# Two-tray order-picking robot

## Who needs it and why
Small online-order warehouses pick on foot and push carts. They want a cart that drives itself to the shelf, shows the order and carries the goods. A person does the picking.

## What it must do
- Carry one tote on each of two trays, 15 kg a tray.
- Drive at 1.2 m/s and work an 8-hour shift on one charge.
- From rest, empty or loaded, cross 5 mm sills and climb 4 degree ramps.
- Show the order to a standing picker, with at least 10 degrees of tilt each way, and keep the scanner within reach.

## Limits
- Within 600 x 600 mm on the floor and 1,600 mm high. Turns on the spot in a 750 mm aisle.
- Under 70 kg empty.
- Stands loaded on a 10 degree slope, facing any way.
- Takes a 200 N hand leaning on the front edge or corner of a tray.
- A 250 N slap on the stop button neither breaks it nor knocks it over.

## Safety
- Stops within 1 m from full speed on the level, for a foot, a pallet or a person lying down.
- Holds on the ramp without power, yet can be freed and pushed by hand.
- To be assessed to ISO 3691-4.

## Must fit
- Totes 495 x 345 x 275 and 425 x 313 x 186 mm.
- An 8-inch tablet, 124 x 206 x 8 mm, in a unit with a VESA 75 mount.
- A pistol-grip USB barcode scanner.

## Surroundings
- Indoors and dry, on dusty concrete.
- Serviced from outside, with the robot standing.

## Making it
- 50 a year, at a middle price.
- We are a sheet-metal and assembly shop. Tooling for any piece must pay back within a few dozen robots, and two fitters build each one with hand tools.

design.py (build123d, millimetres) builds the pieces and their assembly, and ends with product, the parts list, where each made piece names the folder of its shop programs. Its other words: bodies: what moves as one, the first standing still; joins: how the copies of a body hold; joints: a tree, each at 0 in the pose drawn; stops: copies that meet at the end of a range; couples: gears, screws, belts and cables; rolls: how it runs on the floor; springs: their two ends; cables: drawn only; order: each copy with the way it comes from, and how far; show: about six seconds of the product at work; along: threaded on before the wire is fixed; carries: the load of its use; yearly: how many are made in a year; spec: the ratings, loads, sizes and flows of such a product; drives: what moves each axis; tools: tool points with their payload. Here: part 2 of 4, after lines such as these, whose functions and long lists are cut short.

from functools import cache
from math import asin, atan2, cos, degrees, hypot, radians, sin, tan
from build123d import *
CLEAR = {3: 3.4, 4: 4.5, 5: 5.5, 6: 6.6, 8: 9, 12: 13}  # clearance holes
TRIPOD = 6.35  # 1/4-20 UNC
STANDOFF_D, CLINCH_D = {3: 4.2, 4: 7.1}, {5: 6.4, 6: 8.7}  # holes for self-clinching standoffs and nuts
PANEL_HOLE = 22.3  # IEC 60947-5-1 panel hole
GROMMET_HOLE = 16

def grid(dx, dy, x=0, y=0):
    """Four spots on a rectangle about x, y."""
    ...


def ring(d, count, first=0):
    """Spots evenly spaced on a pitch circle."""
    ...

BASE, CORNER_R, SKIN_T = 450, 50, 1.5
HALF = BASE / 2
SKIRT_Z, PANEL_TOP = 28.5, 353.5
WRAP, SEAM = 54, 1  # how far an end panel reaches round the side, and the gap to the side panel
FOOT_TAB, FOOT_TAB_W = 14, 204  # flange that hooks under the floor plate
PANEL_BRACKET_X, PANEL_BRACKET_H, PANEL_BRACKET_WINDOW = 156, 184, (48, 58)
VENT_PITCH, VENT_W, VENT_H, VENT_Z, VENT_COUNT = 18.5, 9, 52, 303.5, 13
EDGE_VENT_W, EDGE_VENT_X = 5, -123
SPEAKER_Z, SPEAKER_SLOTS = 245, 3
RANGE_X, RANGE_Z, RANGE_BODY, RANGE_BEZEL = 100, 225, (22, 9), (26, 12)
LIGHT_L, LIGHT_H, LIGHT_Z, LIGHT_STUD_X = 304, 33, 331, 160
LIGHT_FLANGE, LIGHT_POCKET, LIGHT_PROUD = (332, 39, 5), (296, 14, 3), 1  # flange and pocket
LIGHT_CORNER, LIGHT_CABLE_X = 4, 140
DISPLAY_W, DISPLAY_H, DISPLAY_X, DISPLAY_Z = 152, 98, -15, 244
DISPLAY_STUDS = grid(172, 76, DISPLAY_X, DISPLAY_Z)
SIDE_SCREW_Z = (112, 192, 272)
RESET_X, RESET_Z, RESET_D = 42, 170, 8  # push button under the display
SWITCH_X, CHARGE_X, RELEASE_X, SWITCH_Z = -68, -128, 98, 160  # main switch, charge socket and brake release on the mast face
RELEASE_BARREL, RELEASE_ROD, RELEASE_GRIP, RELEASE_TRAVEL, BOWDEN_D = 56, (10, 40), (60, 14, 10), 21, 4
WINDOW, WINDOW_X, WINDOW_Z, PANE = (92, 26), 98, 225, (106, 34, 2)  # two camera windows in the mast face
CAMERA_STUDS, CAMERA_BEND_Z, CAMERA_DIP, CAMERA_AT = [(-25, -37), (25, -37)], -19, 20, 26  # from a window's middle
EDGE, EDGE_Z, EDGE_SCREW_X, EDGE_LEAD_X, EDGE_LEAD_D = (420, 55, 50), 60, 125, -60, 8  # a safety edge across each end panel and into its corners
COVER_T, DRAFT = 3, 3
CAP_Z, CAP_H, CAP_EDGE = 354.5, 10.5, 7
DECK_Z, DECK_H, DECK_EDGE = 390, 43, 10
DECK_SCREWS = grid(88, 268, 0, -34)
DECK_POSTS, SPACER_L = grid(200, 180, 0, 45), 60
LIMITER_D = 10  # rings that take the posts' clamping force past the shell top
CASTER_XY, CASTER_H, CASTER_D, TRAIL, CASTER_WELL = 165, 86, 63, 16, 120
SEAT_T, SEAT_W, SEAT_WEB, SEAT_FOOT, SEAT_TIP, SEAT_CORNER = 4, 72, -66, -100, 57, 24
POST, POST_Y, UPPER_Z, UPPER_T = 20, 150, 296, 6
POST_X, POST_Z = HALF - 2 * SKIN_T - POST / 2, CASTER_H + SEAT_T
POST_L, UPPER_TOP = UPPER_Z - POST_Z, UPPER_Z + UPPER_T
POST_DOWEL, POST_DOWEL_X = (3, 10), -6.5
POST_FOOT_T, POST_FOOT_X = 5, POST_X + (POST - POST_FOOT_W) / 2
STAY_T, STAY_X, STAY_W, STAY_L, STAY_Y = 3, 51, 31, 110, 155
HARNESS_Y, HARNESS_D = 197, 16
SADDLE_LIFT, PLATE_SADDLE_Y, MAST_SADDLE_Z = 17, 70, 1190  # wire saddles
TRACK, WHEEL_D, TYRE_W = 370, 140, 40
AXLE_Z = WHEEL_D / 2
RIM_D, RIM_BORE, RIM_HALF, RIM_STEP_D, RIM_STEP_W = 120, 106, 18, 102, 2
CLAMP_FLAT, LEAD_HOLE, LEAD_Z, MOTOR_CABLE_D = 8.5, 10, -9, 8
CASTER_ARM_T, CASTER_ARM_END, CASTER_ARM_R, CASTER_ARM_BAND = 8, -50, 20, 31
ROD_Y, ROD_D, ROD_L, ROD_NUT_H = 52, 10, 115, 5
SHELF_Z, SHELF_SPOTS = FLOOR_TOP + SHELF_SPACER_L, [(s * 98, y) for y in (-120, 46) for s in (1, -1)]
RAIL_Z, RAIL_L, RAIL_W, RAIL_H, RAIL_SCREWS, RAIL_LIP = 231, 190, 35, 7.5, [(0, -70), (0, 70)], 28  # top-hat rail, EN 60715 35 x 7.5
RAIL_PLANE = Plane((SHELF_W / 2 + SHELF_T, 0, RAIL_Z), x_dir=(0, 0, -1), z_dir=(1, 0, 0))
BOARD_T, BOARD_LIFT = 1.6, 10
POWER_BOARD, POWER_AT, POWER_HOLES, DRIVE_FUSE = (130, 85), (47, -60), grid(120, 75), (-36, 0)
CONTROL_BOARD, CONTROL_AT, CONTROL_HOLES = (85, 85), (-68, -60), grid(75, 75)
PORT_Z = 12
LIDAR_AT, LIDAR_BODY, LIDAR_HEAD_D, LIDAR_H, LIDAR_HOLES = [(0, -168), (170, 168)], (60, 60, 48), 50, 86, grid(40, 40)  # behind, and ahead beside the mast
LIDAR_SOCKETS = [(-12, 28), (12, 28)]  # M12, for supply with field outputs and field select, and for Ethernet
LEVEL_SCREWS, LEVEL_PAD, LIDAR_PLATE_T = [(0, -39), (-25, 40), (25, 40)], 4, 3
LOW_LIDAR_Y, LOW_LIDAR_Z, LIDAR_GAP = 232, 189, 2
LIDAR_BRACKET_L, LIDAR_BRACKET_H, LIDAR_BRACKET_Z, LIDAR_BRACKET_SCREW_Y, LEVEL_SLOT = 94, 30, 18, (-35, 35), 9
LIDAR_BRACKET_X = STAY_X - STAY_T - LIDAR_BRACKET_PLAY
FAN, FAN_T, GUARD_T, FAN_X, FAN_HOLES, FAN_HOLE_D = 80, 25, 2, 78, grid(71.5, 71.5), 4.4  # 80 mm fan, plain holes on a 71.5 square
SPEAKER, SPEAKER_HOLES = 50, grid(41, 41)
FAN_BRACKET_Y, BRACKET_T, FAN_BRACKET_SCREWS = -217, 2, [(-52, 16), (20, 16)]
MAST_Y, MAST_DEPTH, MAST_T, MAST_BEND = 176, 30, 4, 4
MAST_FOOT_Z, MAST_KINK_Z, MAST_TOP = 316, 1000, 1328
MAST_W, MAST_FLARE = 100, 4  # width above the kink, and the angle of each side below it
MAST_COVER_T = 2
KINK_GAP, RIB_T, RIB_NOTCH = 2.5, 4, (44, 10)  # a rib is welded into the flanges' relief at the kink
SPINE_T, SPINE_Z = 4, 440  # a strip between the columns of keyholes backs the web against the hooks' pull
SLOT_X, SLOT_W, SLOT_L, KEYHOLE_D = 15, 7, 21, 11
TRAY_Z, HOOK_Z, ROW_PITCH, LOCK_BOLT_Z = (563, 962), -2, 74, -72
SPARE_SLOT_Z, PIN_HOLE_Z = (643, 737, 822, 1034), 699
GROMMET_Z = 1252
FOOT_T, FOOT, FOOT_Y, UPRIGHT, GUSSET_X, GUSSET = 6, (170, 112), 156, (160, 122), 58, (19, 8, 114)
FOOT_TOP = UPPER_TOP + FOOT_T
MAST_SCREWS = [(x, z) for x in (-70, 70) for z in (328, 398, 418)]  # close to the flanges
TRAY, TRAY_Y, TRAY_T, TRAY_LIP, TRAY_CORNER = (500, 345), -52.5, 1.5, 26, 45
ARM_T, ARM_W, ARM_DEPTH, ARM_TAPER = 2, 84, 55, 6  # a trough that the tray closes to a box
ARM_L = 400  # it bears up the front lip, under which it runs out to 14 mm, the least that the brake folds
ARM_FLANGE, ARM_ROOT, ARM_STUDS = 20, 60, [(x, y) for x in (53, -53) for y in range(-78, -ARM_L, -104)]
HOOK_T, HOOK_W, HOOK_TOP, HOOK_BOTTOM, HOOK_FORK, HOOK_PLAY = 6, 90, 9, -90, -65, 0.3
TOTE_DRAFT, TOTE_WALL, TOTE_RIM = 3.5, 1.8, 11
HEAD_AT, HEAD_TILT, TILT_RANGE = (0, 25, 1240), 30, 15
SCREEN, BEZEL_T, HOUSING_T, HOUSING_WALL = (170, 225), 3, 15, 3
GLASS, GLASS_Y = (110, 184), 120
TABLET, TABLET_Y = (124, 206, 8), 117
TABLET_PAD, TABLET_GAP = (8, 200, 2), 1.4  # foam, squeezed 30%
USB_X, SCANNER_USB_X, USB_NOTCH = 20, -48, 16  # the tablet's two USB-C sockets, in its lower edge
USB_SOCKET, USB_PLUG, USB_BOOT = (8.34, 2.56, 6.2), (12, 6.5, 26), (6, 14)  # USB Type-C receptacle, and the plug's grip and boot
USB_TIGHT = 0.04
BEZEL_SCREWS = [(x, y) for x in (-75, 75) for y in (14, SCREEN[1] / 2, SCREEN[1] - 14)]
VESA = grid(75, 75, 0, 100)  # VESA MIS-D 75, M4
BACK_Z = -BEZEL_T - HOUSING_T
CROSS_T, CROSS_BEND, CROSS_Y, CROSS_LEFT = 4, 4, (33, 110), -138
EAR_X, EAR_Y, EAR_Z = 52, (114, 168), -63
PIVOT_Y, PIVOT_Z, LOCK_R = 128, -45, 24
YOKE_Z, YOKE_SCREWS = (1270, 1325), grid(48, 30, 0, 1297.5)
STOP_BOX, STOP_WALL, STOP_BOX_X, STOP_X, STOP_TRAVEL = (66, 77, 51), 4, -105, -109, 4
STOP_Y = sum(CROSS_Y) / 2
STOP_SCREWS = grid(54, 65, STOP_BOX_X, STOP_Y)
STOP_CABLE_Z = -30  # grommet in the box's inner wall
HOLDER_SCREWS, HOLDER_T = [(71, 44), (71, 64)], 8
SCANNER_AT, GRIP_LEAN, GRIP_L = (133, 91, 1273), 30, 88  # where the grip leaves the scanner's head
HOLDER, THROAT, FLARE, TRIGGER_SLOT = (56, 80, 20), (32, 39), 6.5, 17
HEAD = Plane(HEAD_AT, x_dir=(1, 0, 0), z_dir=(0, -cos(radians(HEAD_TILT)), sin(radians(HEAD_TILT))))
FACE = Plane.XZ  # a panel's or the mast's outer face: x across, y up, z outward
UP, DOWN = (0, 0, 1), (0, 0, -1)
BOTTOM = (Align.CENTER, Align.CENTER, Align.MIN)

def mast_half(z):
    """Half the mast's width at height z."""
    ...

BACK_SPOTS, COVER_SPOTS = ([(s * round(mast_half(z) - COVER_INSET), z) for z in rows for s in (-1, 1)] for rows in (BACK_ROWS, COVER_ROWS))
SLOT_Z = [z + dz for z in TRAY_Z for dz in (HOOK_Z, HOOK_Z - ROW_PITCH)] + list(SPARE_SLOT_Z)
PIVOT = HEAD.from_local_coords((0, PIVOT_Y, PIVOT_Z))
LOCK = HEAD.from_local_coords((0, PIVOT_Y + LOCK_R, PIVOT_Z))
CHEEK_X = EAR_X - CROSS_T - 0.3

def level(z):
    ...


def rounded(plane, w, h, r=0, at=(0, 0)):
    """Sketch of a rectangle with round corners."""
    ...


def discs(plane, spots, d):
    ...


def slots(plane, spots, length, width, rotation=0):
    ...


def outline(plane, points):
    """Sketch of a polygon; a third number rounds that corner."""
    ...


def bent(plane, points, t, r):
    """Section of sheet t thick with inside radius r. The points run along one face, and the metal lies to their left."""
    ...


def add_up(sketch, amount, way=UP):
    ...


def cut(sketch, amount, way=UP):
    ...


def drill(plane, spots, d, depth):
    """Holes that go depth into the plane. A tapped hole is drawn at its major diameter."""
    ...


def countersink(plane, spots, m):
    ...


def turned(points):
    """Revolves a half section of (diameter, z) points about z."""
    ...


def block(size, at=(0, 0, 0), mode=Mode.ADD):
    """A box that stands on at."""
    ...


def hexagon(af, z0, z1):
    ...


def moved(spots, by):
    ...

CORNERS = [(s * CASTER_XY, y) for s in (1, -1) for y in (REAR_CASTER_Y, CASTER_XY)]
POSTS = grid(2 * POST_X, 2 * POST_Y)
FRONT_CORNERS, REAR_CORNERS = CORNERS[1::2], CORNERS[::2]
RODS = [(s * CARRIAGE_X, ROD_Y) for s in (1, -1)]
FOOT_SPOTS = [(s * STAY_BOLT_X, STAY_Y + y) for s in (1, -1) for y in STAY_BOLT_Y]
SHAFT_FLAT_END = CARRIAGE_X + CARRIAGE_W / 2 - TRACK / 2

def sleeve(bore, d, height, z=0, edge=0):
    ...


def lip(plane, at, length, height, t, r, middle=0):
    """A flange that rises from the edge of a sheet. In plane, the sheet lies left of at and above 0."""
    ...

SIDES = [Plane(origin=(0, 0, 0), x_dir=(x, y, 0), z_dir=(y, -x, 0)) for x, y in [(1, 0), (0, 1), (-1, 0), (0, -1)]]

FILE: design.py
def bare_board(size, holes):
    add_up(rounded(Plane.XY, *size, 3), BOARD_T)
    drill(level(BOARD_T), holes, 3.2, BOARD_T)


def make_power_board():
    with BuildPart() as board:
        bare_board(POWER_BOARD, POWER_HOLES)
        drill(level(BOARD_T), [DRIVE_FUSE], 2.4, BOARD_T)  # peg of the fuse holder
    return board.part


def make_control_board():
    with BuildPart() as board:
        bare_board(CONTROL_BOARD, CONTROL_HOLES)
    return board.part


def cased(size, holes, fins, sockets):
    """A finned case on a 2 mm base with ears. Sockets: x, y and width, in its walls."""
    w, d, h = size
    with BuildPart() as case:
        add_up(rounded(Plane.XY, w, d, 4), h)
        add_up(rounded(Plane.XY, max(w - 10, 2 * max(x for x, y in holes) + 10), max(d - 10, 2 * max(y for x, y in holes) + 10), 3), 2)
        drill(level(2), holes, CLEAR[4], 2)
        for k in range(fins):
            block((5, d, 7), ((k - (fins - 1) / 2) * 10, 0, h - 7), Mode.SUBTRACT)
        for x, y, width in sockets:
            block((width, 12, 10), (x, y, PORT_Z - 5), Mode.SUBTRACT)
    return case.part


def make_lidar():
    with BuildPart() as lidar:
        add_up(rounded(Plane.XY, *LIDAR_BODY[:2], 6), LIDAR_BODY[2])
        turned([(0, LIDAR_BODY[2]), (LIDAR_HEAD_D, LIDAR_BODY[2]), (LIDAR_HEAD_D, 58), (LIDAR_HEAD_D - 6, LIDAR_H, 3), (0, LIDAR_H)])
        drill(Plane(origin=(0, 0, 0), z_dir=DOWN), LIDAR_HOLES, 3, 6)
        add_up(discs(FACE.offset(-LIDAR_BODY[1] / 2), LIDAR_SOCKETS, 12), 10, (0, 1, 0))
    return lidar.part


def make_lidar_plate():
    with BuildPart() as plate:
        add_up(outline(Plane.XY, [(-33, -30, 6), (-9, -46, 6), (9, -46, 6), (33, -30, 6), (33, 48, 6), (-33, 48, 6)]), LIDAR_PLATE_T)
        drill(level(LIDAR_PLATE_T), LIDAR_HOLES, CLEAR[3], LIDAR_PLATE_T)
        drill(level(LIDAR_PLATE_T), LEVEL_SCREWS, CLEAR[4], LIDAR_PLATE_T)
    return plate.part


def make_lidar_bracket():
    """A channel between the mast stays, with a tongue that roofs the low lidar; the origin is the middle of the lidar's base."""
    t, half, y = LIDAR_PLATE_T, LIDAR_BRACKET_X, STAY_Y - LOW_LIDAR_Y
    path = [(-half, LIDAR_BRACKET_H), (-half, 0), (half, 0), (half, LIDAR_BRACKET_H)]
    with BuildPart() as bracket:
        extrude(bent(FACE.offset(-y), path, t, t), LIDAR_BRACKET_L / 2, both=True)
        add_up(rounded(Plane.XY, LIDAR_BODY[0], LIDAR_BODY[1] / 2 - y, 6, (0, (LIDAR_BODY[1] / 2 + y) / 2)), t)
        drill(level(t), LIDAR_HOLES, CLEAR[3], t)
        drill(Plane.YZ.offset(half), [(y + dy, LIDAR_BRACKET_Z) for dy in LIDAR_BRACKET_SCREW_Y], CLINCH_D[5], 2 * half)
    return bracket.part


def make_fan_bracket():
    """Hangs under the upper plate and holds the fan and the speaker behind the vents."""
    t, left, step, right = BRACKET_T, -62, FAN_X - FAN / 2 - 5, FAN_X + FAN / 2 + 4
    low, high, root = VENT_Z - FAN / 2 - 3, VENT_Z + FAN / 2 + 3, UPPER_Z - 2 * t
    with BuildPart() as bracket:
        front = [(left, root), (left, low, 4), (-31, SPEAKER_Z - 29, 4), (31, SPEAKER_Z - 29, 4), (31, low, 4), (right, low, 4), (right, high, 4), (step, high, 4), (step, root)]
        add_up(outline(FACE, front), t, (0, 1, 0))
        add_up(bent(Plane.YZ.offset(left), [(24, UPPER_Z), (0, UPPER_Z), (0, root - 2)], t, t), step - 3 - left, (1, 0, 0))
        drill(FACE, [(FAN_X, VENT_Z)], FAN - 4, t)
        drill(FACE, moved(FAN_HOLES, (FAN_X, VENT_Z)), CLEAR[4], t)
        drill(FACE, [(0, SPEAKER_Z)], SPEAKER - 6, t)
        drill(FACE, moved(SPEAKER_HOLES, (0, SPEAKER_Z)), CLEAR[3], t)
        drill(level(UPPER_Z), FAN_BRACKET_SCREWS, CLEAR[4], t)
    return bracket.part


def make_fan():
    with BuildPart() as fan:
        add_up(rounded(Plane.XY, FAN, FAN, 4), FAN_T)
        drill(level(FAN_T), [(0, 0)], FAN - 4, FAN_T)
        add_up(discs(level(2), [(0, 0)], 32), FAN_T - 2)
        for turn in (45, -45):
            with Locations(Pos(0, 0, FAN_T - 2) * Rot(0, 0, turn)):
                Box(FAN, 4, 2, align=BOTTOM)
        with Locations(*[Rot(0, 0, k * 360 / 7) * Pos(25, 0, 11) * Rot(50, 0, 0) for k in range(7)]):
            Box(21, 19, 1.2)
        drill(level(FAN_T), FAN_HOLES, FAN_HOLE_D, FAN_T)
    return fan.part


def make_fan_guard():
    with BuildPart() as guard:
        for d in range(FAN - 4, 20, -13):
            add(sleeve(d - 3, d, GUARD_T))
        for turn in (45, -45):
            add_up(slots(Plane.XY, [(0, 0)], 100, 3, turn), GUARD_T)
        add_up(discs(Plane.XY, FAN_HOLES, 8), GUARD_T)
        drill(level(GUARD_T), FAN_HOLES, CLEAR[4], GUARD_T)
    return guard.part


def make_speaker():
    with BuildPart() as speaker:
        add_up(rounded(Plane.XY, SPEAKER, SPEAKER, 4), 4)
        turned([(0, 4), (45, 4), (28, 12), (28, 20), (0, 20)])
        Cone(21, 9, 6, align=BOTTOM, mode=Mode.SUBTRACT)
        drill(level(4), SPEAKER_HOLES, CLEAR[3], 4)
    return speaker.part


def make_camera_bracket():
    """The origin is the middle of the window. Upright, it dips its camera toward the floor; upside down, it lifts it toward the trays' height."""
    t, dip = BRACKET_T, radians(CAMERA_DIP)
    with BuildPart() as bracket:
        path = [(SKIN_T + 40 * cos(dip), CAMERA_BEND_Z + 40 * sin(dip)), (SKIN_T, CAMERA_BEND_Z), (SKIN_T, CAMERA_STUDS[0][1] - 8)]
        extrude(bent(Plane.YZ, path, t, t), 33, both=True)
        drill(FACE.offset(-SKIN_T), CAMERA_STUDS, CLEAR[3], t)
        drill(CAMERA_SEAT, [(0, 0)], CLEAR[6], t)
    return bracket.part


CAMERA_SEAT = Plane(Pos(0, SKIN_T, CAMERA_BEND_Z) * Rot(CAMERA_DIP, 0, 0) * Pos(0, CAMERA_AT, 0))


def make_camera():
    with BuildPart() as camera:
        extrude(rounded(FACE, 90, 25, 10, (0, 12.5)), 12.5, both=True)
        drill(FACE.offset(12.5), [(x, 12.5) for x in (-31, -9, 16, 31)], 10, 1)
        drill(Plane(origin=(0, 0, 0), z_dir=DOWN), [(0, 0)], TRIPOD, 8)
    return camera.part


def make_camera_screw():
    with BuildPart() as screw:
        turned([(0, -8), (TRIPOD - 1.2, -8), (TRIPOD, -7.4), (TRIPOD, 0), (11, 0), (11, 0.8), (9, 2.4), (5, 3.3), (0, 3.3)])
        with BuildSketch(level(3.3)):
            RegularPolygon(2, 6, major_radius=False)
        extrude(amount=-2, mode=Mode.SUBTRACT)
    return screw.part


def make_camera_window():
    with BuildPart() as pane:
        add_up(rounded(Plane.XY, *PANE[:2], 4), PANE[2])
    return pane.part


# ---------------------------------------------------------------- shell: x across a panel, y inward from its outer face


def foot_flange():
    """Turned inward at the panel's lower edge, between two reliefs."""
    t = SKIN_T
    cut(rounded(FACE, FOOT_TAB_W, 6 * t, 0, (0, SKIRT_Z)), t, (0, 1, 0))
    cut(slots(FACE, [(s * (FOOT_TAB_W + t) / 2, SKIRT_Z) for s in (-1, 1)], 7 * t, t, 90), t, (0, 1, 0))
    extrude(bent(Plane.YZ, [(0, SKIRT_Z + 3 * t), (0, SKIRT_Z), (FOOT_TAB, SKIRT_Z)], t, t), FOOT_TAB_W / 2, both=True)


def end_panel():
    """The wall of an end panel with its two rolled corners and its flange."""
    add_up(bent(level(SKIRT_Z), [(-HALF, WRAP), (-HALF, 0), (HALF, 0), (HALF, WRAP)], SKIN_T, CORNER_R - SKIN_T), PANEL_TOP - SKIRT_Z)
    foot_flange()


def make_panel_bracket():
    """Welded across an end panel's corner. Its open slots slide in between post and side panel, whose screws clamp it from outside; z = 0 is the middle screw."""
    t, side, end = SKIN_T, HALF - SKIN_T, HALF - POST_Y + POST / 2
    a, b = Vector(HALF - CORNER_R, t), Vector(side, CORNER_R)
    rows = [z - SIDE_SCREW_Z[1] for z in SIDE_SCREW_Z]
    slant = Plane((a + b) / 2, x_dir=b - a, z_dir=(1, -1, 0))
    with BuildPart() as bracket:
        extrude(bent(Plane.XY, [(PANEL_BRACKET_X, t), (a.X, a.Y), (b.X, b.Y), (side, end)], t, t), PANEL_BRACKET_H / 2, both=True)
        cut(slots(Plane.YZ.offset(side), [(end, z) for z in rows], POST + CLEAR[4], CLEAR[4]), t, (-1, 0, 0))
        for z in rows:
            cut(outline(Plane.YZ.offset(side), [(end, z - 4), (end, z + 4), (end - 4, z)]), t, (-1, 0, 0))
        for z in (rows[0] / 2, rows[2] / 2):
            cut(rounded(slant, *PANEL_BRACKET_WINDOW, 8, (0, z)), t, -slant.z_dir)
    return bracket.part


def pierce(sketch):
    cut(sketch, SKIN_T, (0, 1, 0))


def vents(count, z):
    for k in range(count):
        pierce(rounded(FACE, VENT_W, VENT_H, 2, ((k - (count - 1) / 2) * VENT_PITCH, z)))


def make_vent_panel():
    with BuildPart() as panel:
        end_panel()
        vents(VENT_COUNT, VENT_Z)
        vents(SPEAKER_SLOTS, SPEAKER_Z)
        pierce(rounded(FACE, EDGE_VENT_W, VENT_H, 2, (EDGE_VENT_X, VENT_Z)))
        for x in (-RANGE_X, RANGE_X):
            pierce(rounded(FACE, RANGE_BODY[0] + 0.3, RANGE_BODY[1] + 0.3, 0.8, (x, RANGE_Z)))
        pierce(discs(FACE, EDGE_SCREWS, CLEAR[4]))
        pierce(discs(FACE, [(-EDGE_LEAD_X, EDGE_Z)], EDGE_LEAD_D + 0.4))
    return panel.part


WINDOWS = [Pos(s * WINDOW_X, 0, WINDOW_Z) * Rot(0, turn, 0) for s, turn in [(1, 0), (-1, 180)]]  # of the low and the high camera
WINDOW_STUDS = [(s * (WINDOW_X + x), WINDOW_Z + s * z) for s in (1, -1) for x, z in CAMERA_STUDS]
EDGE_SCREWS = [(-EDGE_SCREW_X, EDGE_Z), (EDGE_SCREW_X, EDGE_Z)]
SWITCH_SPOTS = [(x, SWITCH_Z) for x in (SWITCH_X, CHARGE_X, RELEASE_X)]


def make_rear_panel():
    """The mast face, which leads in travel, with the air outlet"""
    body, head, step = LIDAR_BODY[0] / 2 + LIDAR_GAP, LIDAR_HEAD_D / 2 + LIDAR_GAP, LOW_LIDAR_Z - LIDAR_BODY[2] - LIDAR_GAP
    half = [(head, LOW_LIDAR_Z - LIDAR_H - LIDAR_GAP, 5), (head, step), (body, step, 2), (body, LOW_LIDAR_Z + LIDAR_PLATE_T + 2 * LIDAR_GAP, 2)]
    with BuildPart() as panel:
        end_panel()
        vents(VENT_COUNT, VENT_Z)
        pierce(outline(FACE, half + [(-x, *rest) for x, *rest in half[::-1]]))
        for x in (-WINDOW_X, WINDOW_X):
            pierce(rounded(FACE, *WINDOW, 6, (x, WINDOW_Z)))
        pierce(discs(FACE, WINDOW_STUDS, 3))
        pierce(discs(FACE, SWITCH_SPOTS, PANEL_HOLE))
        pierce(discs(FACE, EDGE_SCREWS, CLEAR[4]))
        pierce(discs(FACE, [(EDGE_LEAD_X, EDGE_Z)], EDGE_LEAD_D + 0.4))
    return panel.part


def make_safety_edge():
    """A foam switching cushion on a tapped back that follows the panel into both corners, with a boot for its lead; z = 0 bears on the panel. It stands further out than the low lidar."""
    length, proud, high = EDGE
    end, back = length / 2, -CORNER_R / 2
    with BuildPart() as edge:
        extrude(outline(FACE, [(-end, back), (end, back), (end, proud, proud), (-end, proud, proud)]), high / 2, both=True)
        fillet([e for e in edge.edges() if abs(abs(e.center().Y) - high / 2) < 0.01 and e.center().Z > back + 1], 6)
        extrude(rounded(FACE, BASE, BASE, CORNER_R, (0, -HALF)), high, both=True, mode=Mode.SUBTRACT)
        cut(discs(Plane.XY, moved(EDGE_SCREWS, (0, -EDGE_Z)), 4), 8)
        add_up(discs(Plane.XY, [(EDGE_LEAD_X, 0)], EDGE_LEAD_D), 5, DOWN)
    return edge.part


SIDE_SCREWS = [(x, z) for x in (-POST_Y, POST_Y) for z in SIDE_SCREW_Z]
LIGHT_STUDS = [(-LIGHT_STUD_X, 0), (LIGHT_STUD_X, 0)]
PANEL_STUDS = DISPLAY_STUDS + moved(LIGHT_STUDS, (0, LIGHT_Z))


def side_wall():
    add_up(rounded(FACE, 2 * (HALF - WRAP - SEAM), PANEL_TOP - SKIRT_Z, 0, (0, (PANEL_TOP + SKIRT_Z) / 2)), SKIN_T, (0, 1, 0))
    foot_flange()
    pierce(discs(FACE, SIDE_SCREWS, CLEAR[4]))


def make_side_panel():
    """Opposite the light bar"""
    with BuildPart() as panel:
        side_wall()
    return panel.part


def make_light_panel():
    with BuildPart() as panel:
        side_wall()
        pierce(slots(FACE, [(0, LIGHT_Z)], LIGHT_L + 0.6, LIGHT_H + 0.6))
        pierce(rounded(FACE, DISPLAY_W, DISPLAY_H, 3, (DISPLAY_X, DISPLAY_Z)))
        pierce(discs(FACE, PANEL_STUDS, 3))
        pierce(discs(FACE, [(RESET_X, RESET_Z)], RESET_D + 0.2))
    return panel.part


def make_diffuser():
    """z = 0 bears on the inside of the panel; the pocket behind takes the LED strip."""
    with BuildPart() as diffuser:
        add_up(rounded(Plane.XY, *LIGHT_FLANGE[:2], LIGHT_CORNER), LIGHT_FLANGE[2], DOWN)
        add_up(slots(Plane.XY, [(0, 0)], LIGHT_L, LIGHT_H), SKIN_T + LIGHT_PROUD)
        cut(slots(level(-LIGHT_FLANGE[2]), [(0, 0)], *LIGHT_POCKET[:2]), LIGHT_POCKET[2])
        drill(Plane.XY, LIGHT_STUDS, CLEAR[3], LIGHT_FLANGE[2])
    return diffuser.part


def make_light_back():
    with BuildPart() as back:
        add_up(rounded(Plane.XY, *LIGHT_FLANGE[:2], LIGHT_CORNER), BRACKET_T)
        drill(level(BRACKET_T), LIGHT_STUDS, CLEAR[3], BRACKET_T)
        drill(level(BRACKET_T), [(LIGHT_CABLE_X, 0)], 7, BRACKET_T)
    return back.part


def make_led_strip():
    with BuildPart() as strip:
        block((286, 10, 0.8))
        with Locations((0, 0, 0.8)):
            with GridLocations(16, 0, 18, 1):
                Box(5, 5, 1.6, align=BOTTOM)
    return strip.part


def make_status_display():
    with BuildPart() as display:
        add_up(rounded(Plane.XY, DISPLAY_W + 32, DISPLAY_H + 6, 4), 3, DOWN)
        add_up(rounded(Plane.XY, DISPLAY_W + 6, DISPLAY_H + 4, 3), 14, DOWN)
        drill(Plane.XY, moved(DISPLAY_STUDS, (-DISPLAY_X, -DISPLAY_Z)), CLEAR[3], 3)
    return display.part


def make_range_sensor():
    """Snaps into the panel by two sprung arms."""
    w, h = RANGE_BODY
    with BuildPart() as sensor:
        add_up(rounded(Plane.XY, *RANGE_BEZEL, 2.5), 2)
        add_up(rounded(Plane.XY, w, h, 1), 18, DOWN)
        for s in (-1, 1):
            barb = [(s * w / 2, -SKIN_T - 0.2), (s * (w / 2 + 0.8), -SKIN_T - 0.2), (s * w / 2, -7)]
            extrude(outline(FACE, barb), 2.5, both=True)
            block((1.2, h, 12), (s * (w / 2 - 1.8), 0, -12), Mode.SUBTRACT)
        drill(level(2), [(-5, 0), (5, 0)], 7, 0.6)
    return sensor.part


def panel_unit(bezel_d, bezel_h, barrel):
    """Bezel and M22 barrel of a control for a 22.3 hole."""
    turned([(0, -barrel), (21, -barrel), (22, 0.5 - barrel), (22, 0), (bezel_d, 0), (bezel_d, bezel_h, 1), (0, bezel_h)])


def make_main_switch():
    with BuildPart() as switch:
        panel_unit(40, 6, 36)
        drill(level(6), [(0, 0)], 34, 4.5)
        add_up(rounded(level(1.5), 7, 32, 3), 4.5)  # the grip lies in a dish
    return switch.part


def make_charge_socket():
    """Sleeve contacts lie deep in a keyed insulator: plus, minus and a pilot pair that the plug bridges."""
    with BuildPart() as socket:
        panel_unit(28, 4, 26)
        cut(discs(level(4), [(0, 0)], 18), 10, DOWN)
        add_up(discs(level(-6), [(0, 0)], 15), 9)
        block((3, 3, 9), (0, 7, -6), Mode.SUBTRACT)
        drill(level(3), ring(8, 4, 45), 2.4, 12)
    return socket.part


def make_release_body():
    """Holds the sheaths of both release cables, the handle's latch and a switch."""
    with BuildPart() as body:
        panel_unit(28, 4, RELEASE_BARREL)
        drill(level(4), [(0, 0)], RELEASE_ROD[0] + 0.1, RELEASE_ROD[1] + 4)
        drill(Plane.XY, [(s * (BOWDEN_D / 2 + 0.5), 0) for s in (1, -1)], BOWDEN_D + 0.2, RELEASE_BARREL)
    return body.part


def make_release_handle():
    """Pulled out, it latches and keeps both brakes off until it is pushed home."""
    d, length = RELEASE_ROD
    with BuildPart() as handle:
        turned([(0, -length), (d, -length), (d, 4), (14, 4), (14, 22), (0, 22)])
        add_up(rounded(level(22), *RELEASE_GRIP[:2], 6), RELEASE_GRIP[2])
        fillet(handle.edges().group_by(Axis.Z)[-1], 3)
    return handle.part


def make_reset_button():
    """Snaps into the panel by two sprung arms."""
    r = RESET_D / 2
    with BuildPart() as button:
        turned([(0, -16), (RESET_D, -16), (RESET_D, 0), (11, 0), (11, 1.2, 0.6), (6, 1.2), (6, 2.5, 0.6), (0, 2.5)])
        for s in (-1, 1):
            extrude(outline(FACE, [(s * (r - 0.5), -SKIN_T - 0.2), (s * (r + 0.6), -SKIN_T - 0.2), (s * (r - 0.5), -7)]), 1, both=True)
            block((0.9, RESET_D, 11), (s * (r - 1.35), 0, -11), Mode.SUBTRACT)
    return button.part


def make_panel_nut():
    with BuildPart() as nut:
        hexagon(26, 0, 4)
        drill(level(4), [(0, 0)], 22, 4)
    return nut.part


def formed(height, edge, inset=0, below=0):
    """The solid under a vacuum-formed cover's outer face, or under a face inset from it."""
    slope = tan(radians(DRAFT))
    with BuildPart() as solid:
        grow = below * slope - inset
        extrude(rounded(level(-below), BASE + 2 * grow, BASE + 2 * grow, CORNER_R + grow), height + below - inset, taper=DRAFT)
        fillet(solid.edges().group_by(Axis.Z)[-1], edge - inset)
    return solid.part


def mast_slot(z, ahead):
    """Width, depth, corner radius and middle of a slot for the mast. It is open at the mast face, so the cover lifts and slides off over the vent face"""
    depth = HALF + 20 - MAST_Y + ahead
    return round(2 * mast_half(z) + 4), depth, 6, (0, MAST_Y - ahead + depth / 2)


CAP_SLOT, DECK_SLOT, LIDAR_HOLE = mast_slot(CAP_Z, 6), mast_slot(DECK_Z, 2), LIDAR_HEAD_D + 6


def make_shell_top():
    with BuildPart() as cover:
        add(formed(CAP_H, CAP_EDGE))
        add(formed(CAP_H, CAP_EDGE, COVER_T, 1), mode=Mode.SUBTRACT)
        cut(rounded(Plane.XY, *CAP_SLOT), CAP_H)
        drill(level(CAP_H), LIDAR_AT, LIDAR_HOLE, COVER_T)
        drill(level(CAP_H), DECK_POSTS, LIMITER_D + 1, COVER_T)
    return cover.part


def make_deck():
    with BuildPart() as cover:
        add(formed(DECK_H, DECK_EDGE))
        add(formed(DECK_H, DECK_EDGE, COVER_T, 1), mode=Mode.SUBTRACT)
        cut(rounded(Plane.XY, *DECK_SLOT), DECK_H)
        drill(level(DECK_H), DECK_SCREWS, 5, COVER_T)
    return cover.part

# ---------------------------------------------------------------- mast and trays: y runs back from the mast's face


def make_foot_base():
    with BuildPart() as base:
        add_up(rounded(Plane.XY, *FOOT, 8), FOOT_T)
        drill(level(FOOT_T), moved(FOOT_SPOTS, (0, -FOOT_Y)), CLEAR[8], FOOT_T)
        drill(level(FOOT_T), [(0, HARNESS_Y - FOOT_Y)], HARNESS_D, FOOT_T)
    return base.part


def make_foot_upright():
    w, h = UPRIGHT[0] / 2, UPRIGHT[1]
    with BuildPart() as upright:
        add_up(outline(Plane.XY, [(-w, 0), (w, 0), (w, h, 6), (-w, h, 6)]), FOOT_T)
        drill(level(FOOT_T), moved(MAST_SCREWS, (0, -FOOT_TOP)), 6, FOOT_T)
    return upright.part


def make_foot_gusset():
    low, high, h = GUSSET
    with BuildPart() as gusset:
        add_up(outline(Plane.XY, [(6, 0), (low, 0), (low, h / 2), (high, h), (0, h), (0, 6)]), FOOT_T)
    return gusset.part


def make_mast():
    """A channel whose flanges follow the flare, with a relief at the kink."""
    flat, gap, flare = MAST_BEND + MAST_T, KINK_GAP, radians(MAST_FLARE)
    run = (MAST_KINK_Z - MAST_FOOT_Z) / cos(flare)
    kink = MAST_W / 2 - flat
    half = [(kink + run * sin(flare), MAST_FOOT_Z), (kink, MAST_KINK_Z), (kink, MAST_TOP)]
    with BuildPart() as mast:
        add_up(outline(FACE, half + [(-x, z) for x, z in half[::-1]]), MAST_T, (0, 1, 0))
        for s in (1, -1):
            section = [(-s * 2, 0), (s * flat, 0), (s * flat, MAST_DEPTH)][::s]
            root = Pos(s * kink, 0, MAST_KINK_Z)
            add_up(bent(Plane(root * Pos(0, 0, gap)), section, MAST_T, MAST_BEND), MAST_TOP - MAST_KINK_Z - gap)
            slope = Plane(root * Rot(0, -s * MAST_FLARE, 0) * Pos(0, 0, -gap))
            add_up(bent(slope, section, MAST_T, MAST_BEND), run - gap - 1, -slope.z_dir)
        columns = (-SLOT_X, SLOT_X)
        cut(slots(FACE, [(x, z + (SLOT_L + SLOT_W - 6) / 2) for x in columns for z in SLOT_Z], SLOT_L + SLOT_W, SLOT_W, 90), MAST_T, (0, 1, 0))
        drill(FACE, [(x, z + SLOT_L) for x in columns for z in SLOT_Z], KEYHOLE_D, MAST_T)
        drill(FACE, [(x, PIN_HOLE_Z) for x in columns], SLOT_W, MAST_T)
        drill(FACE, BACK_SPOTS + COVER_SPOTS, STANDOFF_D[4], MAST_T)
        drill(FACE, MAST_SCREWS + YOKE_SCREWS, CLEAR[6], MAST_T)
        drill(FACE, [(0, GROMMET_Z)], GROMMET_HOLE, MAST_T)
    return mast.part


def make_mast_rib():
    """Fills the relief at the kink; welded in, it makes the flanges run through."""
    w, flat, (notch, floor) = MAST_W / 2, MAST_BEND + MAST_T, RIB_NOTCH
    half = [(w - MAST_T / 2, MAST_T), (w, flat), (w, MAST_DEPTH), (notch / 2, MAST_DEPTH, 3), (notch / 2, floor, 5)]
    with BuildPart() as rib:
        add_up(outline(Plane.XY, half + [(-x, *rest) for x, *rest in half[::-1]]), RIB_T)
    return rib.part


def make_mast_spine():
    with BuildPart() as spine:
        block((MAST_KINK_Z + KINK_GAP - RIB_T - SPINE_Z, MAST_DEPTH - MAST_T, SPINE_T))
    return spine.part


def make_mast_back():
    """Welded to both flanges, it closes the mast to a box against the trays' twist; its foot closes the slot in the shell top"""
    t, root, top = MAST_COVER_T, CAP_Z + 3 * MAST_COVER_T, MAST_KINK_Z + KINK_GAP
    half = [(mast_half(root), root), (MAST_W / 2, MAST_KINK_Z), (MAST_W / 2, top)]
    with BuildPart() as back:
        add_up(outline(FACE.offset(-MAST_DEPTH), half + [(-x, z) for x, z in half[::-1]]), t, (0, 1, 0))
        extrude(bent(Plane.YZ, [(MAST_DEPTH, root), (MAST_DEPTH, CAP_Z), (HALF - MAST_Y - 1, CAP_Z)], t, t), mast_half(root), both=True)
        drill(FACE.offset(-MAST_DEPTH), BACK_SPOTS, CLEAR[4], t)
    return back.part


def make_mast_cover():
    """Closes the mast above the kink and folds over its top"""
    t = MAST_COVER_T
    back, top = MAST_DEPTH + t, MAST_TOP + 2 * t
    with BuildPart() as cover:
        extrude(bent(Plane.YZ, [(back, MAST_KINK_Z + KINK_GAP + SEAM), (back, top), (0, top)], t, t), MAST_W / 2, both=True)
        drill(FACE.offset(-MAST_DEPTH), COVER_SPOTS, CLEAR[4], t)
    return cover.part


def make_tray():
    t = TRAY_T
    with BuildPart() as tray:
        add_up(rounded(Plane.XY, TRAY[0] - 4 * t, TRAY[1] - 4 * t, TRAY_CORNER - 4 * t), t)
        for k, side in enumerate(SIDES):
            lip(side, TRAY[k % 2] / 2, TRAY[1 - k % 2] - 2 * TRAY_CORNER, TRAY_LIP, t, t)
        fillet([e for e in tray.edges().group_by(Axis.Z)[-1] if e.length < 2 * t], 5)
        drill(level(t), TRAY_STUDS, 5, t)
    return tray.part


TRAY_STUDS = moved(ARM_STUDS, (0, MAST_Y - TRAY_Y))
HOOKS, LOCK_BOLTS = ([(SLOT_X, z), (-SLOT_X, z)] for z in (HOOK_Z, LOCK_BOLT_Z))
KEEL = Plane(Pos(0, -HOOK_T - 2.5 * ARM_T * sin(radians(ARM_TAPER)), -ARM_DEPTH) * Rot(-ARM_TAPER, 0, 0) * FACE.location)  # across the arm's sloping floor, at its root


def make_tray_arm():
    """z = 0 is the tray's underside."""
    t, w, leg, length = ARM_T, ARM_W / 2, 2.5 * ARM_T, ARM_L - HOOK_T
    root, tip = (tuple(KEEL.from_local_coords((0, leg, along)))[1:] for along in (0, length))
    with BuildPart() as arm:
        add_up(bent(KEEL, [(-w, leg), (-w, 0), (w, 0), (w, leg)], t, t), length, KEEL.z_dir)
        for s in (1, -1):
            add_up(outline(Plane.YZ.offset(s * w), [root, tip, (tip[0], -2 * t), (root[0], -2 * t)]), t, (-s, 0, 0))
            flange = [(s * (w + ARM_FLANGE), 0), (s * (w - t), 0), (s * (w - t), -leg)][::s]
            add_up(bent(FACE.offset(ARM_ROOT), flange, t, t), -tip[0] - ARM_ROOT, (0, -1, 0))
        drill(Plane.XY, ARM_STUDS, CLEAR[5], t)
    return arm.part


def make_hook_plate():
    """Two screw heads hook into any row of keyholes; the forks take the bolts that clamp it in the row below, whatever its distance."""
    with BuildPart() as plate:
        add_up(rounded(Plane.XY, HOOK_W, HOOK_TOP - HOOK_BOTTOM, 5, (0, (HOOK_TOP + HOOK_BOTTOM) / 2)), HOOK_T)
        drill(level(HOOK_T), HOOKS, 6, HOOK_T)
        for x, _ in LOCK_BOLTS:
            cut(slots(Plane.XY, [(x, HOOK_BOTTOM)], 2 * (HOOK_FORK - HOOK_BOTTOM) + SLOT_W, SLOT_W, 90), HOOK_T)
            cut(outline(Plane.XY, [(x - 5.5, HOOK_BOTTOM), (x + 5.5, HOOK_BOTTOM), (x, HOOK_BOTTOM + 5.5)]), HOOK_T)
    return plate.part


def make_lock_bolt():
    """A hammer head on a neck with two round corners: it goes upright through a slot and turns a quarter."""
    with BuildPart() as bolt:
        turned([(0, -22), (4.8, -22), (6, -21.4), (6, 0), (0, 0)])
        block((16, 6, 4.5))
        add_up(outline(Plane.XY, [(3, 3, 2.9), (-3, 3), (-3, -3, 2.9), (3, -3)]), 3, DOWN)
    return bolt.part


def tote(w, d, h):
    """A tapered storage box with a turned-down rim on ribs."""
    t, grow = TOTE_WALL, 2 * h * tan(radians(TOTE_DRAFT))
    with BuildPart() as box:
        extrude(rounded(Plane.XY, w, d, 22), h, taper=-TOTE_DRAFT)
        fillet(box.edges().group_by(Axis.Z)[0], 8)
        rim = (w + grow + 2 * TOTE_RIM, d + grow + 2 * TOTE_RIM)
        add_up(rounded(level(h - t), *rim, 30), t)
        with BuildSketch(level(h - 12)) as skirt:
            RectangleRounded(*rim, 30)
            RectangleRounded(rim[0] - 2 * t, rim[1] - 2 * t, 30 - t, mode=Mode.SUBTRACT)
        extrude(skirt.sketch, 12)
        for x, y in grid(w + grow + TOTE_RIM - 2 * t, d / 2) + grid(w - 80, d + grow + TOTE_RIM - 2 * t):
            across = abs(x) > w / 2
            block((TOTE_RIM, t, 11) if across else (t, TOTE_RIM, 11), (x, y, h - 12))
        with BuildPart(mode=Mode.SUBTRACT) as room:
            extrude(rounded(level(t), w - 2 * t, d - 2 * t, 22 - t), h, taper=-TOTE_DRAFT)
            fillet(room.edges().group_by(Axis.Z)[0], 8 - t)
    return box.part


# ---------------------------------------------------------------- head


def make_head_bracket():
    """A yoke on the mast's face; its cheeks carry the screen's pivot"""
    t, flat = CROSS_T, CROSS_T + CROSS_BEND
    spot = lambda y, z: tuple(HEAD.from_local_coords((0, PIVOT_Y + y, PIVOT_Z + z)) - Vector(0, MAST_Y, 0))[1:]
    cheek = [(-flat, YOKE_Z[0]), (-22, YOKE_Z[0], 8), (*spot(-14, 12), 10), (*spot(LOCK_R + 12, 12), 9), (*spot(LOCK_R + 12, -12), 9), (-14, YOKE_Z[1], 5), (-flat, YOKE_Z[1])]
    with BuildPart() as yoke:
        path = [(CHEEK_X, -flat - 2), (CHEEK_X, 0), (-CHEEK_X, 0), (-CHEEK_X, -flat - 2)]
        add_up(bent(level(YOKE_Z[0]), path, t, CROSS_BEND), YOKE_Z[1] - YOKE_Z[0])
        for x in (CHEEK_X, t - CHEEK_X):
            add_up(outline(Plane.YZ.offset(x), cheek), t, (-1, 0, 0))
            drill(Plane.YZ.offset(x), [spot(0, 0), spot(LOCK_R, 0)], CLINCH_D[6], t)
        drill(FACE.offset(t), YOKE_SCREWS, CLEAR[6], t)
    return yoke.part


def make_crosspiece():
    """Carries screen, stop box and scanner holder; two ears have the pivot holes and the curved slots."""
    t, flat, (low, high) = CROSS_T, CROSS_T + CROSS_BEND, CROSS_Y
    neck, right = EAR_X - flat, SCREEN[0] / 2
    swing = TILT_RANGE - degrees((CLEAR[6] - 6) / 2 / LOCK_R)
    front = level(BACK_Z)
    with BuildPart() as cross:
        plate = [(CROSS_LEFT, low, 3), (right, low, 3), (right, high, 3), (neck, high), (neck, EAR_Y[1]), (-neck, EAR_Y[1]), (-neck, high), (CROSS_LEFT, high, 3)]
        add_up(outline(front, plate), t, DOWN)
        path = [(EAR_X, EAR_Z), (EAR_X, BACK_Z), (-EAR_X, BACK_Z), (-EAR_X, EAR_Z)]
        add_up(bent(FACE.offset(-EAR_Y[0]), path, t, CROSS_BEND), EAR_Y[1] - EAR_Y[0], (0, 1, 0))
        fillet(cross.edges().filter_by(Axis.X).group_by(Axis.Z)[0], 10)
        with BuildSketch(Plane.YZ) as eyes:
            with Locations((PIVOT_Y, PIVOT_Z)):
                Circle(CLEAR[6] / 2)
                SlotArc(Edge.make_circle(LOCK_R, start_angle=-swing, end_angle=swing), CLEAR[6])
        extrude(eyes.sketch, EAR_X, both=True, mode=Mode.SUBTRACT)
        drill(front, VESA, CLEAR[4], t)
        drill(front, [(STOP_X, STOP_Y)], PANEL_HOLE, t)
        drill(front, STOP_SCREWS, CLEAR[3], t)
        countersink(front, STOP_SCREWS, 3)
        drill(front, HOLDER_SCREWS, 4, t)
    return cross.part


def make_screen_housing():
    """A printed tray for the tablet, with bosses for the bezel and the VESA screws."""
    w, h, wall = *SCREEN, HOUSING_WALL
    top, bed = level(-BEZEL_T), -BEZEL_T - TABLET[2]
    with BuildPart() as housing:
        add_up(rounded(top, w, h, 6, (0, h / 2)), HOUSING_T, DOWN)
        cut(rounded(top, w - 2 * wall, h - 2 * wall, 6 - wall, (0, h / 2)), HOUSING_T - wall, DOWN)
        add_up(discs(level(BACK_Z), BEZEL_SCREWS, 11), HOUSING_T)
        add_up(discs(level(BACK_Z), VESA, 13), bed - 0.6 - BACK_Z)
        for s in (-1, 1):  # ledges and fences for the tablet
            block((TABLET_PAD[0] + 2, TABLET[1], bed - TABLET_GAP - BACK_Z), (s * (TABLET[0] / 2 - 4), TABLET_Y, BACK_Z))
            block((wall, h - wall, HOUSING_T), (s * (TABLET[0] / 2 + 0.5 + wall / 2), h / 2, BACK_Z))
            block((10, TABLET_Y - TABLET[1] / 2 - 0.5, HOUSING_T), (s * 34, (TABLET_Y - TABLET[1] / 2 - 0.5) / 2, BACK_Z))
            block((10, h - TABLET_Y - TABLET[1] / 2 - 0.5, HOUSING_T), (s * 34, (h + TABLET_Y + TABLET[1] / 2 + 0.5) / 2, BACK_Z))
        drill(top, BEZEL_SCREWS, 4, 8)
        drill(level(bed), VESA, 5, bed - BACK_Z)
        for x in (USB_X, SCANNER_USB_X):
            block((USB_NOTCH, 2 * wall, TABLET[2]), (x, 0, bed), Mode.SUBTRACT)
        cut(discs(level(BACK_Z), HOLDER_SCREWS, 6), wall / 2)  # room for the tips of the holder's screws
    return housing.part


def make_bezel():
    with BuildPart() as bezel:
        add_up(rounded(Plane.XY, *SCREEN, 6, (0, SCREEN[1] / 2)), BEZEL_T, DOWN)
        cut(rounded(Plane.XY, *GLASS, 3, (0, GLASS_Y)), BEZEL_T, DOWN)
        drill(Plane.XY, BEZEL_SCREWS, CLEAR[3], BEZEL_T)
        countersink(Plane.XY, BEZEL_SCREWS, 3)
    return bezel.part


def make_tablet():
    with BuildPart() as tablet:
        add_up(rounded(Plane.XY, *TABLET[:2], 8), TABLET[2], DOWN)
        cut(slots(FACE.offset(TABLET[1] / 2), [(x, -TABLET[2] / 2) for x in (USB_X, SCANNER_USB_X)], *USB_SOCKET[:2]), USB_SOCKET[2], (0, 1, 0))
    return tablet.part


def make_usb_plug():
    """The moulded end of a lead; z = 0 bears on the tablet's edge."""
    with BuildPart() as plug:
        add_up(slots(Plane.XY, [(0, 0)], USB_SOCKET[0] + USB_TIGHT, USB_SOCKET[1] + USB_TIGHT), USB_SOCKET[2], DOWN)
        add_up(slots(Plane.XY, [(0, 0)], *USB_PLUG[:2]), USB_PLUG[2])
        add_up(discs(level(USB_PLUG[2]), [(0, 0)], USB_BOOT[0]), USB_BOOT[1])
    return plug.part


def make_stop_box():
    """A cup behind the crosspiece; z = 0 is its rim."""
    w, h, depth = STOP_BOX
    spots, wall = moved(STOP_SCREWS, (-STOP_BOX_X, -STOP_Y)), STOP_WALL
    with BuildPart() as box:
        add_up(rounded(Plane.XY, w, h, 3), depth, DOWN)
        fillet(box.edges().group_by(Axis.Z)[0], 2)
        cut(rounded(Plane.XY, w - 2 * wall, h - 2 * wall, 2), depth - wall, DOWN)
        add_up(discs(Plane.XY, spots, 10), depth - wall, DOWN)
        drill(Plane.XY, spots, 4, 8)
        drill(Plane.YZ.offset(w / 2), [(0, STOP_CABLE_Z)], GROMMET_HOLE, wall)
    return box.part


def make_stop_button():
    with BuildPart() as body:
        panel_unit(29, 12, 36)
        drill(level(12), [(0, 0)], 16.1, 20)
    return body.part


def make_stop_knob():
    z = 12 + STOP_TRAVEL
    with BuildPart() as knob:
        turned([(0, 0), (16, 0), (16, z), (29, z), (35, z + 4), (35, z + 12, 3), (20, z + 14), (0, z + 14)])
    return knob.part


GRIP = Plane(Rot(GRIP_LEAN, 0, 0))


def make_scanner():
    """A pistol scanner looking along -y; z = 0 is the underside of its head."""
    head = [(-81, 52, 9, 44, 14), (-66, 56, 5, 47, 16), (-40, 58, -6, 52, 18), (-14, 57, -9, 55, 19), (8, 52, -7, 51, 18), (20, 32, 6, 40, 14)]  # y, width, bottom, top, radius
    grip = [(14, 28, 34, 12), (-10, 25, 31, 11), (-40, 21, 27, 10), (-66, 27, 32, 12), (-GRIP_L, 28, 33, 12)]  # along it, width, depth, radius
    with BuildPart() as scanner:
        loft([rounded(FACE.offset(-y), w, z1 - z0, r, (0, (z0 + z1) / 2)) for y, w, z0, z1, r in head])
        block((80, 140, 15), (0, -30, -15), Mode.SUBTRACT)
        loft([rounded(GRIP.offset(z), w, d, r) for z, w, d, r in grip])
        cut(rounded(FACE.offset(81), 44, 27, 10, (0, 26.5)), 5, (0, 1, 0))  # window
        add_up(rounded(GRIP.offset(-2), 12, 12, 4, (0, -17)), 26, -GRIP.z_dir)  # trigger
        add_up(discs(GRIP.offset(-GRIP_L), [(0, 0)], 9), 12, -GRIP.z_dir)  # cable boot
    return scanner.part


def make_scanner_holder():
    """A ring under the scanner's head, on a flange behind the crosspiece; the origin is the scanner's. Its mouth is flared, and open for the trigger."""
    back = Plane(Pos(-Vector(SCANNER_AT)) * HEAD.location).offset(BACK_Z - CROSS_T)
    (w, d, h), lean = HOLDER, radians(GRIP_LEAN)
    wide, long = THROAT[0], THROAT[1] / cos(lean)
    throat = lambda z, more=0: rounded(level(z), wide + 2 * more, long + 2 * more, 10 + more, (0, -z * tan(lean)))
    slot = lambda z, more=0: rounded(level(z), TRIGGER_SLOT + 2 * more, d, 0, (0, -d / 2))
    with BuildPart() as holder:
        add_up(rounded(Plane.XY, w, d, 22), h, DOWN)
        block((28, 26, 13), (-32, -12, -h))
        add_up(rounded(back, 34, 38, 4, (78, 53)), HOLDER_T, -back.z_dir)
        loft([throat(0, FLARE), throat(-h / 2), throat(-h)], ruled=True, mode=Mode.SUBTRACT)
        loft([slot(0, FLARE / 2), slot(-h / 2), slot(-h)], ruled=True, mode=Mode.SUBTRACT)
        drill(back, HOLDER_SCREWS, CLEAR[4], HOLDER_T)
    return holder.part


def cable_bush(bore, hole, length, over=0.3):
    """A flanged rubber bush that lines a hole, and is oversize in it."""
    with BuildPart() as bush:
        turned([(bore, 1), (hole + 3, 1), (hole + 3, 0), (hole + over, 0), (hole + over, 1 - length), (hole - 0.4, -length), (bore, -length)])
    return bush.part


def make_wire_saddle():
    """A self-adhesive base, and a loop whose axis runs along y."""
    with BuildPart() as saddle:
        block((19, 19, 2))
        block((5, 6, SADDLE_LIFT))
        extrude(discs(FACE, [(0, SADDLE_LIFT)], 14), 3, both=True)
        drill(FACE.offset(3), [(0, SADDLE_LIFT)], 11, 6)
    return saddle.part


def grommet(wall):
    with BuildPart() as rubber:
        turned([(11, 1.5), (20, 1.5, 1), (20, 0), (GROMMET_HOLE, 0), (GROMMET_HOLE, -wall), (17.4, -wall), (15, -wall - 2), (11, -wall - 2)])
    return rubber.part


# ---------------------------------------------------------------- standard parts

HEADS = {"ISO4762": {3: (5.5, 3, 2.5), 4: (7, 4, 3), 5: (8.5, 5, 4), 6: (10, 6, 5), 8: (13, 8, 6)},
         "ISO7380": {3: (5.7, 1.65, 2), 4: (7.6, 2.2, 2.5), 5: (9.5, 2.75, 3), 6: (10.5, 3.3, 4), 8: (14, 4.4, 5)},
         "ISO10642": {3: (6.72, 1.86, 2), 6: (13.44, 3.72, 4)}}  # across, high, key
NUTS = {"ISO4032": {3: (5.5, 2.4)}, "ISO4035": {10: (16, ROD_NUT_H)},
        "ISO10511": {4: (7, 5), 5: (8, 6.2), 6: (10, 7), 8: (13, 9.2), 10: (16, 11.4), 12: (18, 14.4)}}  # across flats, high
CLINCH_BODY = {5: (8.7, 2), 6: (11, 4)}  # across, high
WASHERS = {5: (5.3, 1), 6: (6.4, 1.6)}  # bore, thickness
WASHER_T, WAVE_T = WASHERS[6][1], 0.5  # a wave washer is drawn pressed flat


@cache
def standard(name):
    """A fastener by its designation."""
    kind, size = name.split()
    m, length = ([int(n) for n in size.lstrip("M").split("x")] + [0])[:2]
    with BuildPart() as part:
        if kind in HEADS:
            d, h, key = HEADS[kind][m]
            head = {"ISO4762": [(m, 0), (d, 0), (d, 0.9 * h), (0.9 * d, h), (0, h)],
                    "ISO7380": [(m, 0), (d, 0), (d, 0.15 * h), (0.8 * d, 0.6 * h), (0.45 * d, h), (0, h)],
                    "ISO10642": [(m, -h), (d, 0), (0, 0)]}[kind]
            turned([(0, -length), (0.8 * m, -length), (m, 0.1 * m - length), *head])
            with BuildSketch(level(head[-1][1])):
                RegularPolygon(key / 2, 6, major_radius=False)
            extrude(amount=-0.55 * h, mode=Mode.SUBTRACT)
        elif kind in NUTS:
            af, h = NUTS[kind][m]
            hexagon(af, 0, 0.75 * h if kind == "ISO10511" else h)
            add_up(discs(Plane.XY, [(0, 0)], 0.9 * af), h)
            drill(level(h), [(0, 0)], m, h)
        elif kind == "STUD":
            turned([(0, 0), (m, 0), (m, length - 0.12 * m), (0.76 * m, length), (0, length)])
        elif kind == "STANDOFF":
            turned([(m, 0), (STANDOFF_D[m], 0), (STANDOFF_D[m], length), (m, length)])
        elif kind in ("ISO7089", "DIN137"):
            bore, t = WASHERS[m][0], WASHERS[m][1] if kind == "ISO7089" else WAVE_T
            turned([(bore, 0), (2 * m, 0), (2 * m, t), (bore, t)])
        elif kind == "CLINCH":
            d, h = CLINCH_BODY[m]
            turned([(m, -0.9), (CLINCH_D[m], -0.9), (CLINCH_D[m], 0), (d, 0), (d, h), (m, h)])
        elif kind == "ISO2338":
            turned([(0, 0), (0.8 * m, 0), (m, 0.1 * m), (m, length - 0.1 * m), (0.8 * m, length), (0, length)])
        elif kind in ("ISO4026", "ROD"):
            turned([(0, -length), (m - 1.2, -length), (m, 0.6 - length), (m, 0), (0, 0)])
            if kind == "ISO4026":
                with BuildSketch():
                    RegularPolygon(m / 4, 6, major_radius=False)
                extrude(amount=-m / 2, mode=Mode.SUBTRACT)
        elif kind == "INSERT":
            turned([(m, 0), (m + 1, 0), (m + 1, -length), (m, -length)])
    return part.part


SPACER_STUD, SPACER_THREAD = 10, 14


def spacer(length):
    """A hexagon spacer with a stud below and a tapped hole above."""
    with BuildPart() as part:
        hexagon(13, 0, length)
        add_up(discs(Plane.XY, [(0, 0)], 6), SPACER_STUD, DOWN)
        drill(level(length), [(0, 0)], 6, SPACER_THREAD)
    return part.part


# Screws and plain nuts that have no nylon-insert nut to lock them go in with medium threadlocker. The clamp screws take 4 Nm.
FASTENERS = {
    "Caster nut": "ISO10511 M12", "Post screw": "ISO4762 M5x14", "Post dowel": "ISO2338 3x10", "Floor screw": "ISO7380 M6x10",
    "Block screw": "ISO7380 M6x20", "Block dowel": "ISO2338 6x16", "Block set screw": "ISO4026 M6x8", "Caster arm screw": "ISO4762 M6x20",
    "Buffer rod": f"ROD M10x{ROD_L}", "Rod nut": "ISO4035 M10", "Buffer nut": "ISO10511 M10",
    "Clamp screw": "ISO4762 M6x25", "Brake screw": "ISO4762 M5x40", "Cover screw": "ISO7380 M3x10", "Encoder screw": "ISO7380 M3x6",
    "Stay screw": "ISO7380 M8x20", "Foot screw": "ISO4762 M8x30", "Stay nut": "ISO10511 M8", "Battery screw": "ISO7380 M5x8", "Runner screw": "ISO10642 M6x16",
    "Board standoff": "STANDOFF M3x10", "Board screw": "ISO7380 M3x8", "Driver standoff": "STANDOFF M4x8", "Case screw": "ISO7380 M4x8", "Shelf screw": "ISO7380 M6x10",
    "Rail nut": "CLINCH M5", "Rail screw": "ISO7380 M5x8", "Bracket nut": "CLINCH M5", "Bracket screw": "ISO7380 M5x10", "Bracket washer": "ISO7089 M5",
    "Fan screw": "ISO7380 M4x35", "Fan nut": "ISO10511 M4", "Speaker screw": "ISO7380 M3x10", "Speaker nut": "ISO4032 M3", "Lidar screw": "ISO7380 M3x8", "Levelling screw": "ISO4762 M4x12",
    "Panel screw": "ISO7380 M4x12", "Edge screw": "ISO7380 M4x8", "Panel stud": "STUD M3x12", "Stud nut": "ISO4032 M3",
    "Deck plate screw": "ISO10642 M6x16", "Deck screw": "ISO7380 M4x8", "Mast screw": "ISO7380 M6x12", "Mast washer": "ISO7089 M6", "Mast standoff": "STANDOFF M4x30",
    "Mast cover screw": "ISO7380 M4x10", "Tray stud": "STUD M5x12", "Tray nut": "ISO10511 M5", "Hook screw": "ISO4762 M6x20", "Arm nut": "ISO10511 M6", "Arm washer": "ISO7089 M6",
    "Yoke screw": "ISO7380 M6x16", "Tilt screw": "ISO4762 M6x16", "Tilt washer": "ISO7089 M6", "Wave washer": "DIN137 M6", "Tilt nut": "CLINCH M6",
    "Head nut": "ISO10511 M6", "Head insert": "INSERT M3x6", "VESA insert": "INSERT M4x6", "Bezel screw": "ISO10642 M3x8", "VESA screw": "ISO7380 M4x10", "Holder screw": "ISO7380 M4x12"}

# ---------------------------------------------------------------- places


def on(plane, spots, z=0, flip=False, frame=Location()):
    """Places at spots of a plane, z above it, pointing out of it or, flipped, into it."""
    return [frame * plane.location * Pos(x, y, z) * Rot(180 * flip, 0, 0) for x, y in spots]


def each(frames, plane, spots, z=0, flip=False):
    return [place for frame in frames for place in on(plane, spots, z, flip, frame)]


XY, MIDDLE = Plane.XY, [(0, 0)]
HANDS = [Rot(0, 0, 0), Rot(0, 0, 180)]  # right, left
SEATS = [Pos(x, y, CASTER_H) * HANDS[x < 0] for x, y in FRONT_CORNERS]
CASTER_ARMS = [Pos(*REAR_CORNERS[0], CASTER_H), Pos(*REAR_CORNERS[1], CASTER_H + CASTER_ARM_T) * Rot(0, 180, 0)]
WHEELS = [hand * Plane((TRACK / 2, 0, AXLE_Z), x_dir=(0, 1, 0), z_dir=(1, 0, 0)).location for hand in HANDS]
COVERS = [wheel * Rot(0, turn, 0) * Pos(0, 0, RIM_HALF) for wheel in WHEELS for turn in (0, 180)]  # outer, inner
CARRIAGES = [Pos(x, 0, AXLE_Z) for x, y in RODS]
CLAMP_CAPS = each(CARRIAGES, XY, MIDDLE, CLAMP_FLAT)
BRAKES = [wheel * Pos(0, 0, SHAFT_FLAT_END) for wheel in WHEELS]
POST_PLACES = [Pos(x, y, POST_Z) * HANDS[x * y < 0] for x, y in POSTS]
VENT_FACE, SIDE_FACE, REAR_FACE, LIGHT_FACE = [Rot(0, 0, turn) * Pos(0, -HALF, 0) for turn in (0, 90, 180, 270)]
MAST = Pos(0, MAST_Y, 0)
FAN_BRACKET = Pos(0, FAN_BRACKET_Y, 0)
LIDAR_PLATES = [Pos(*at, UPPER_TOP + LEVEL_PAD) * hand for at, hand in zip(LIDAR_AT, HANDS)]
LOW_LIDAR = Pos(0, LOW_LIDAR_Y, LOW_LIDAR_Z)
LIDARS = each(LIDAR_PLATES, XY, MIDDLE, LIDAR_PLATE_T) + on(XY, MIDDLE, 0, True, LOW_LIDAR)
STAYS = [Pos(0, STAY_Y, 0) * hand for hand in HANDS]
BRACKET_SPOTS = [(y, LOW_LIDAR_Z + LIDAR_BRACKET_Z) for y in LIDAR_BRACKET_SCREW_Y]
LIGHT = LIGHT_FACE * FACE.location * Pos(0, LIGHT_Z, -SKIN_T)
TRAYS = [Pos(0, TRAY_Y, z) for z in TRAY_Z]
ARMS = [MAST * Pos(0, 0, z) for z in TRAY_Z]
SCREEN_FACE = HEAD.location
STOP = SCREEN_FACE * Pos(STOP_X, STOP_Y, BACK_Z)
STOP_CUP = SCREEN_FACE * Pos(STOP_BOX_X, STOP_Y, BACK_Z - CROSS_T)
SWITCHES = on(FACE, SWITCH_SPOTS, frame=REAR_FACE)
EDGES = [face * FACE.location * Pos(0, EDGE_Z) * Rot(0, 0, turn) for face, turn in ((REAR_FACE, 0), (VENT_FACE, 180))]  # turned over at the tail, so that its lead enters on the rail's side
CAMERA_BRACKETS = [REAR_FACE * window for window in WINDOWS]
CAMERAS = [bracket * CAMERA_SEAT.location for bracket in CAMERA_BRACKETS]
PANEL_BRACKETS = [face * Pos(0, 0, SIDE_SCREW_Z[1]) * Rot(0, turn, 0) for face in (VENT_FACE, REAR_FACE) for turn in (0, 180)]
EYES = [(PIVOT.Y, PIVOT.Z), (LOCK.Y, LOCK.Z)]
CAP_TOP, DECK_TOP = CAP_Z + CAP_H, DECK_Z + DECK_H
BOARD_Z = SHELF_Z + BOARD_LIFT
POWER = Pos(*POWER_AT, BOARD_Z) * Rot(0, 0, 180)
RAIL_TOP = RAIL_PLANE.location * Pos(0, 0, RAIL_H)
USB_PLUGS = on(FACE, [(x, -BEZEL_T - TABLET[2] / 2) for x in (USB_X, SCANNER_USB_X)], TABLET[1] / 2 - TABLET_Y, frame=SCREEN_FACE)
SIDE_FACES = [SIDE_FACE, LIGHT_FACE]
SADDLES = on(XY, [(0, PLATE_SADDLE_Y)], UPPER_Z, True) + on(FACE, [(0, MAST_SADDLE_Z)], -MAST_T, True, MAST)

FASTENER_PLACES = {
    "Caster nut": [Pos(x, y, CASTER_H + (SEAT_T if y > 0 else CASTER_ARM_T)) for x, y in CORNERS],
    "Post screw": [Pos(x, y, POST_Z - (SEAT_T if y > 0 else POST_FOOT_T)) * Rot(180, 0, 0) for x, y in POSTS] + on(XY, POSTS, UPPER_TOP),
    "Post dowel": each(POST_PLACES, XY, [(POST_DOWEL_X, 0)], -SEAT_T),
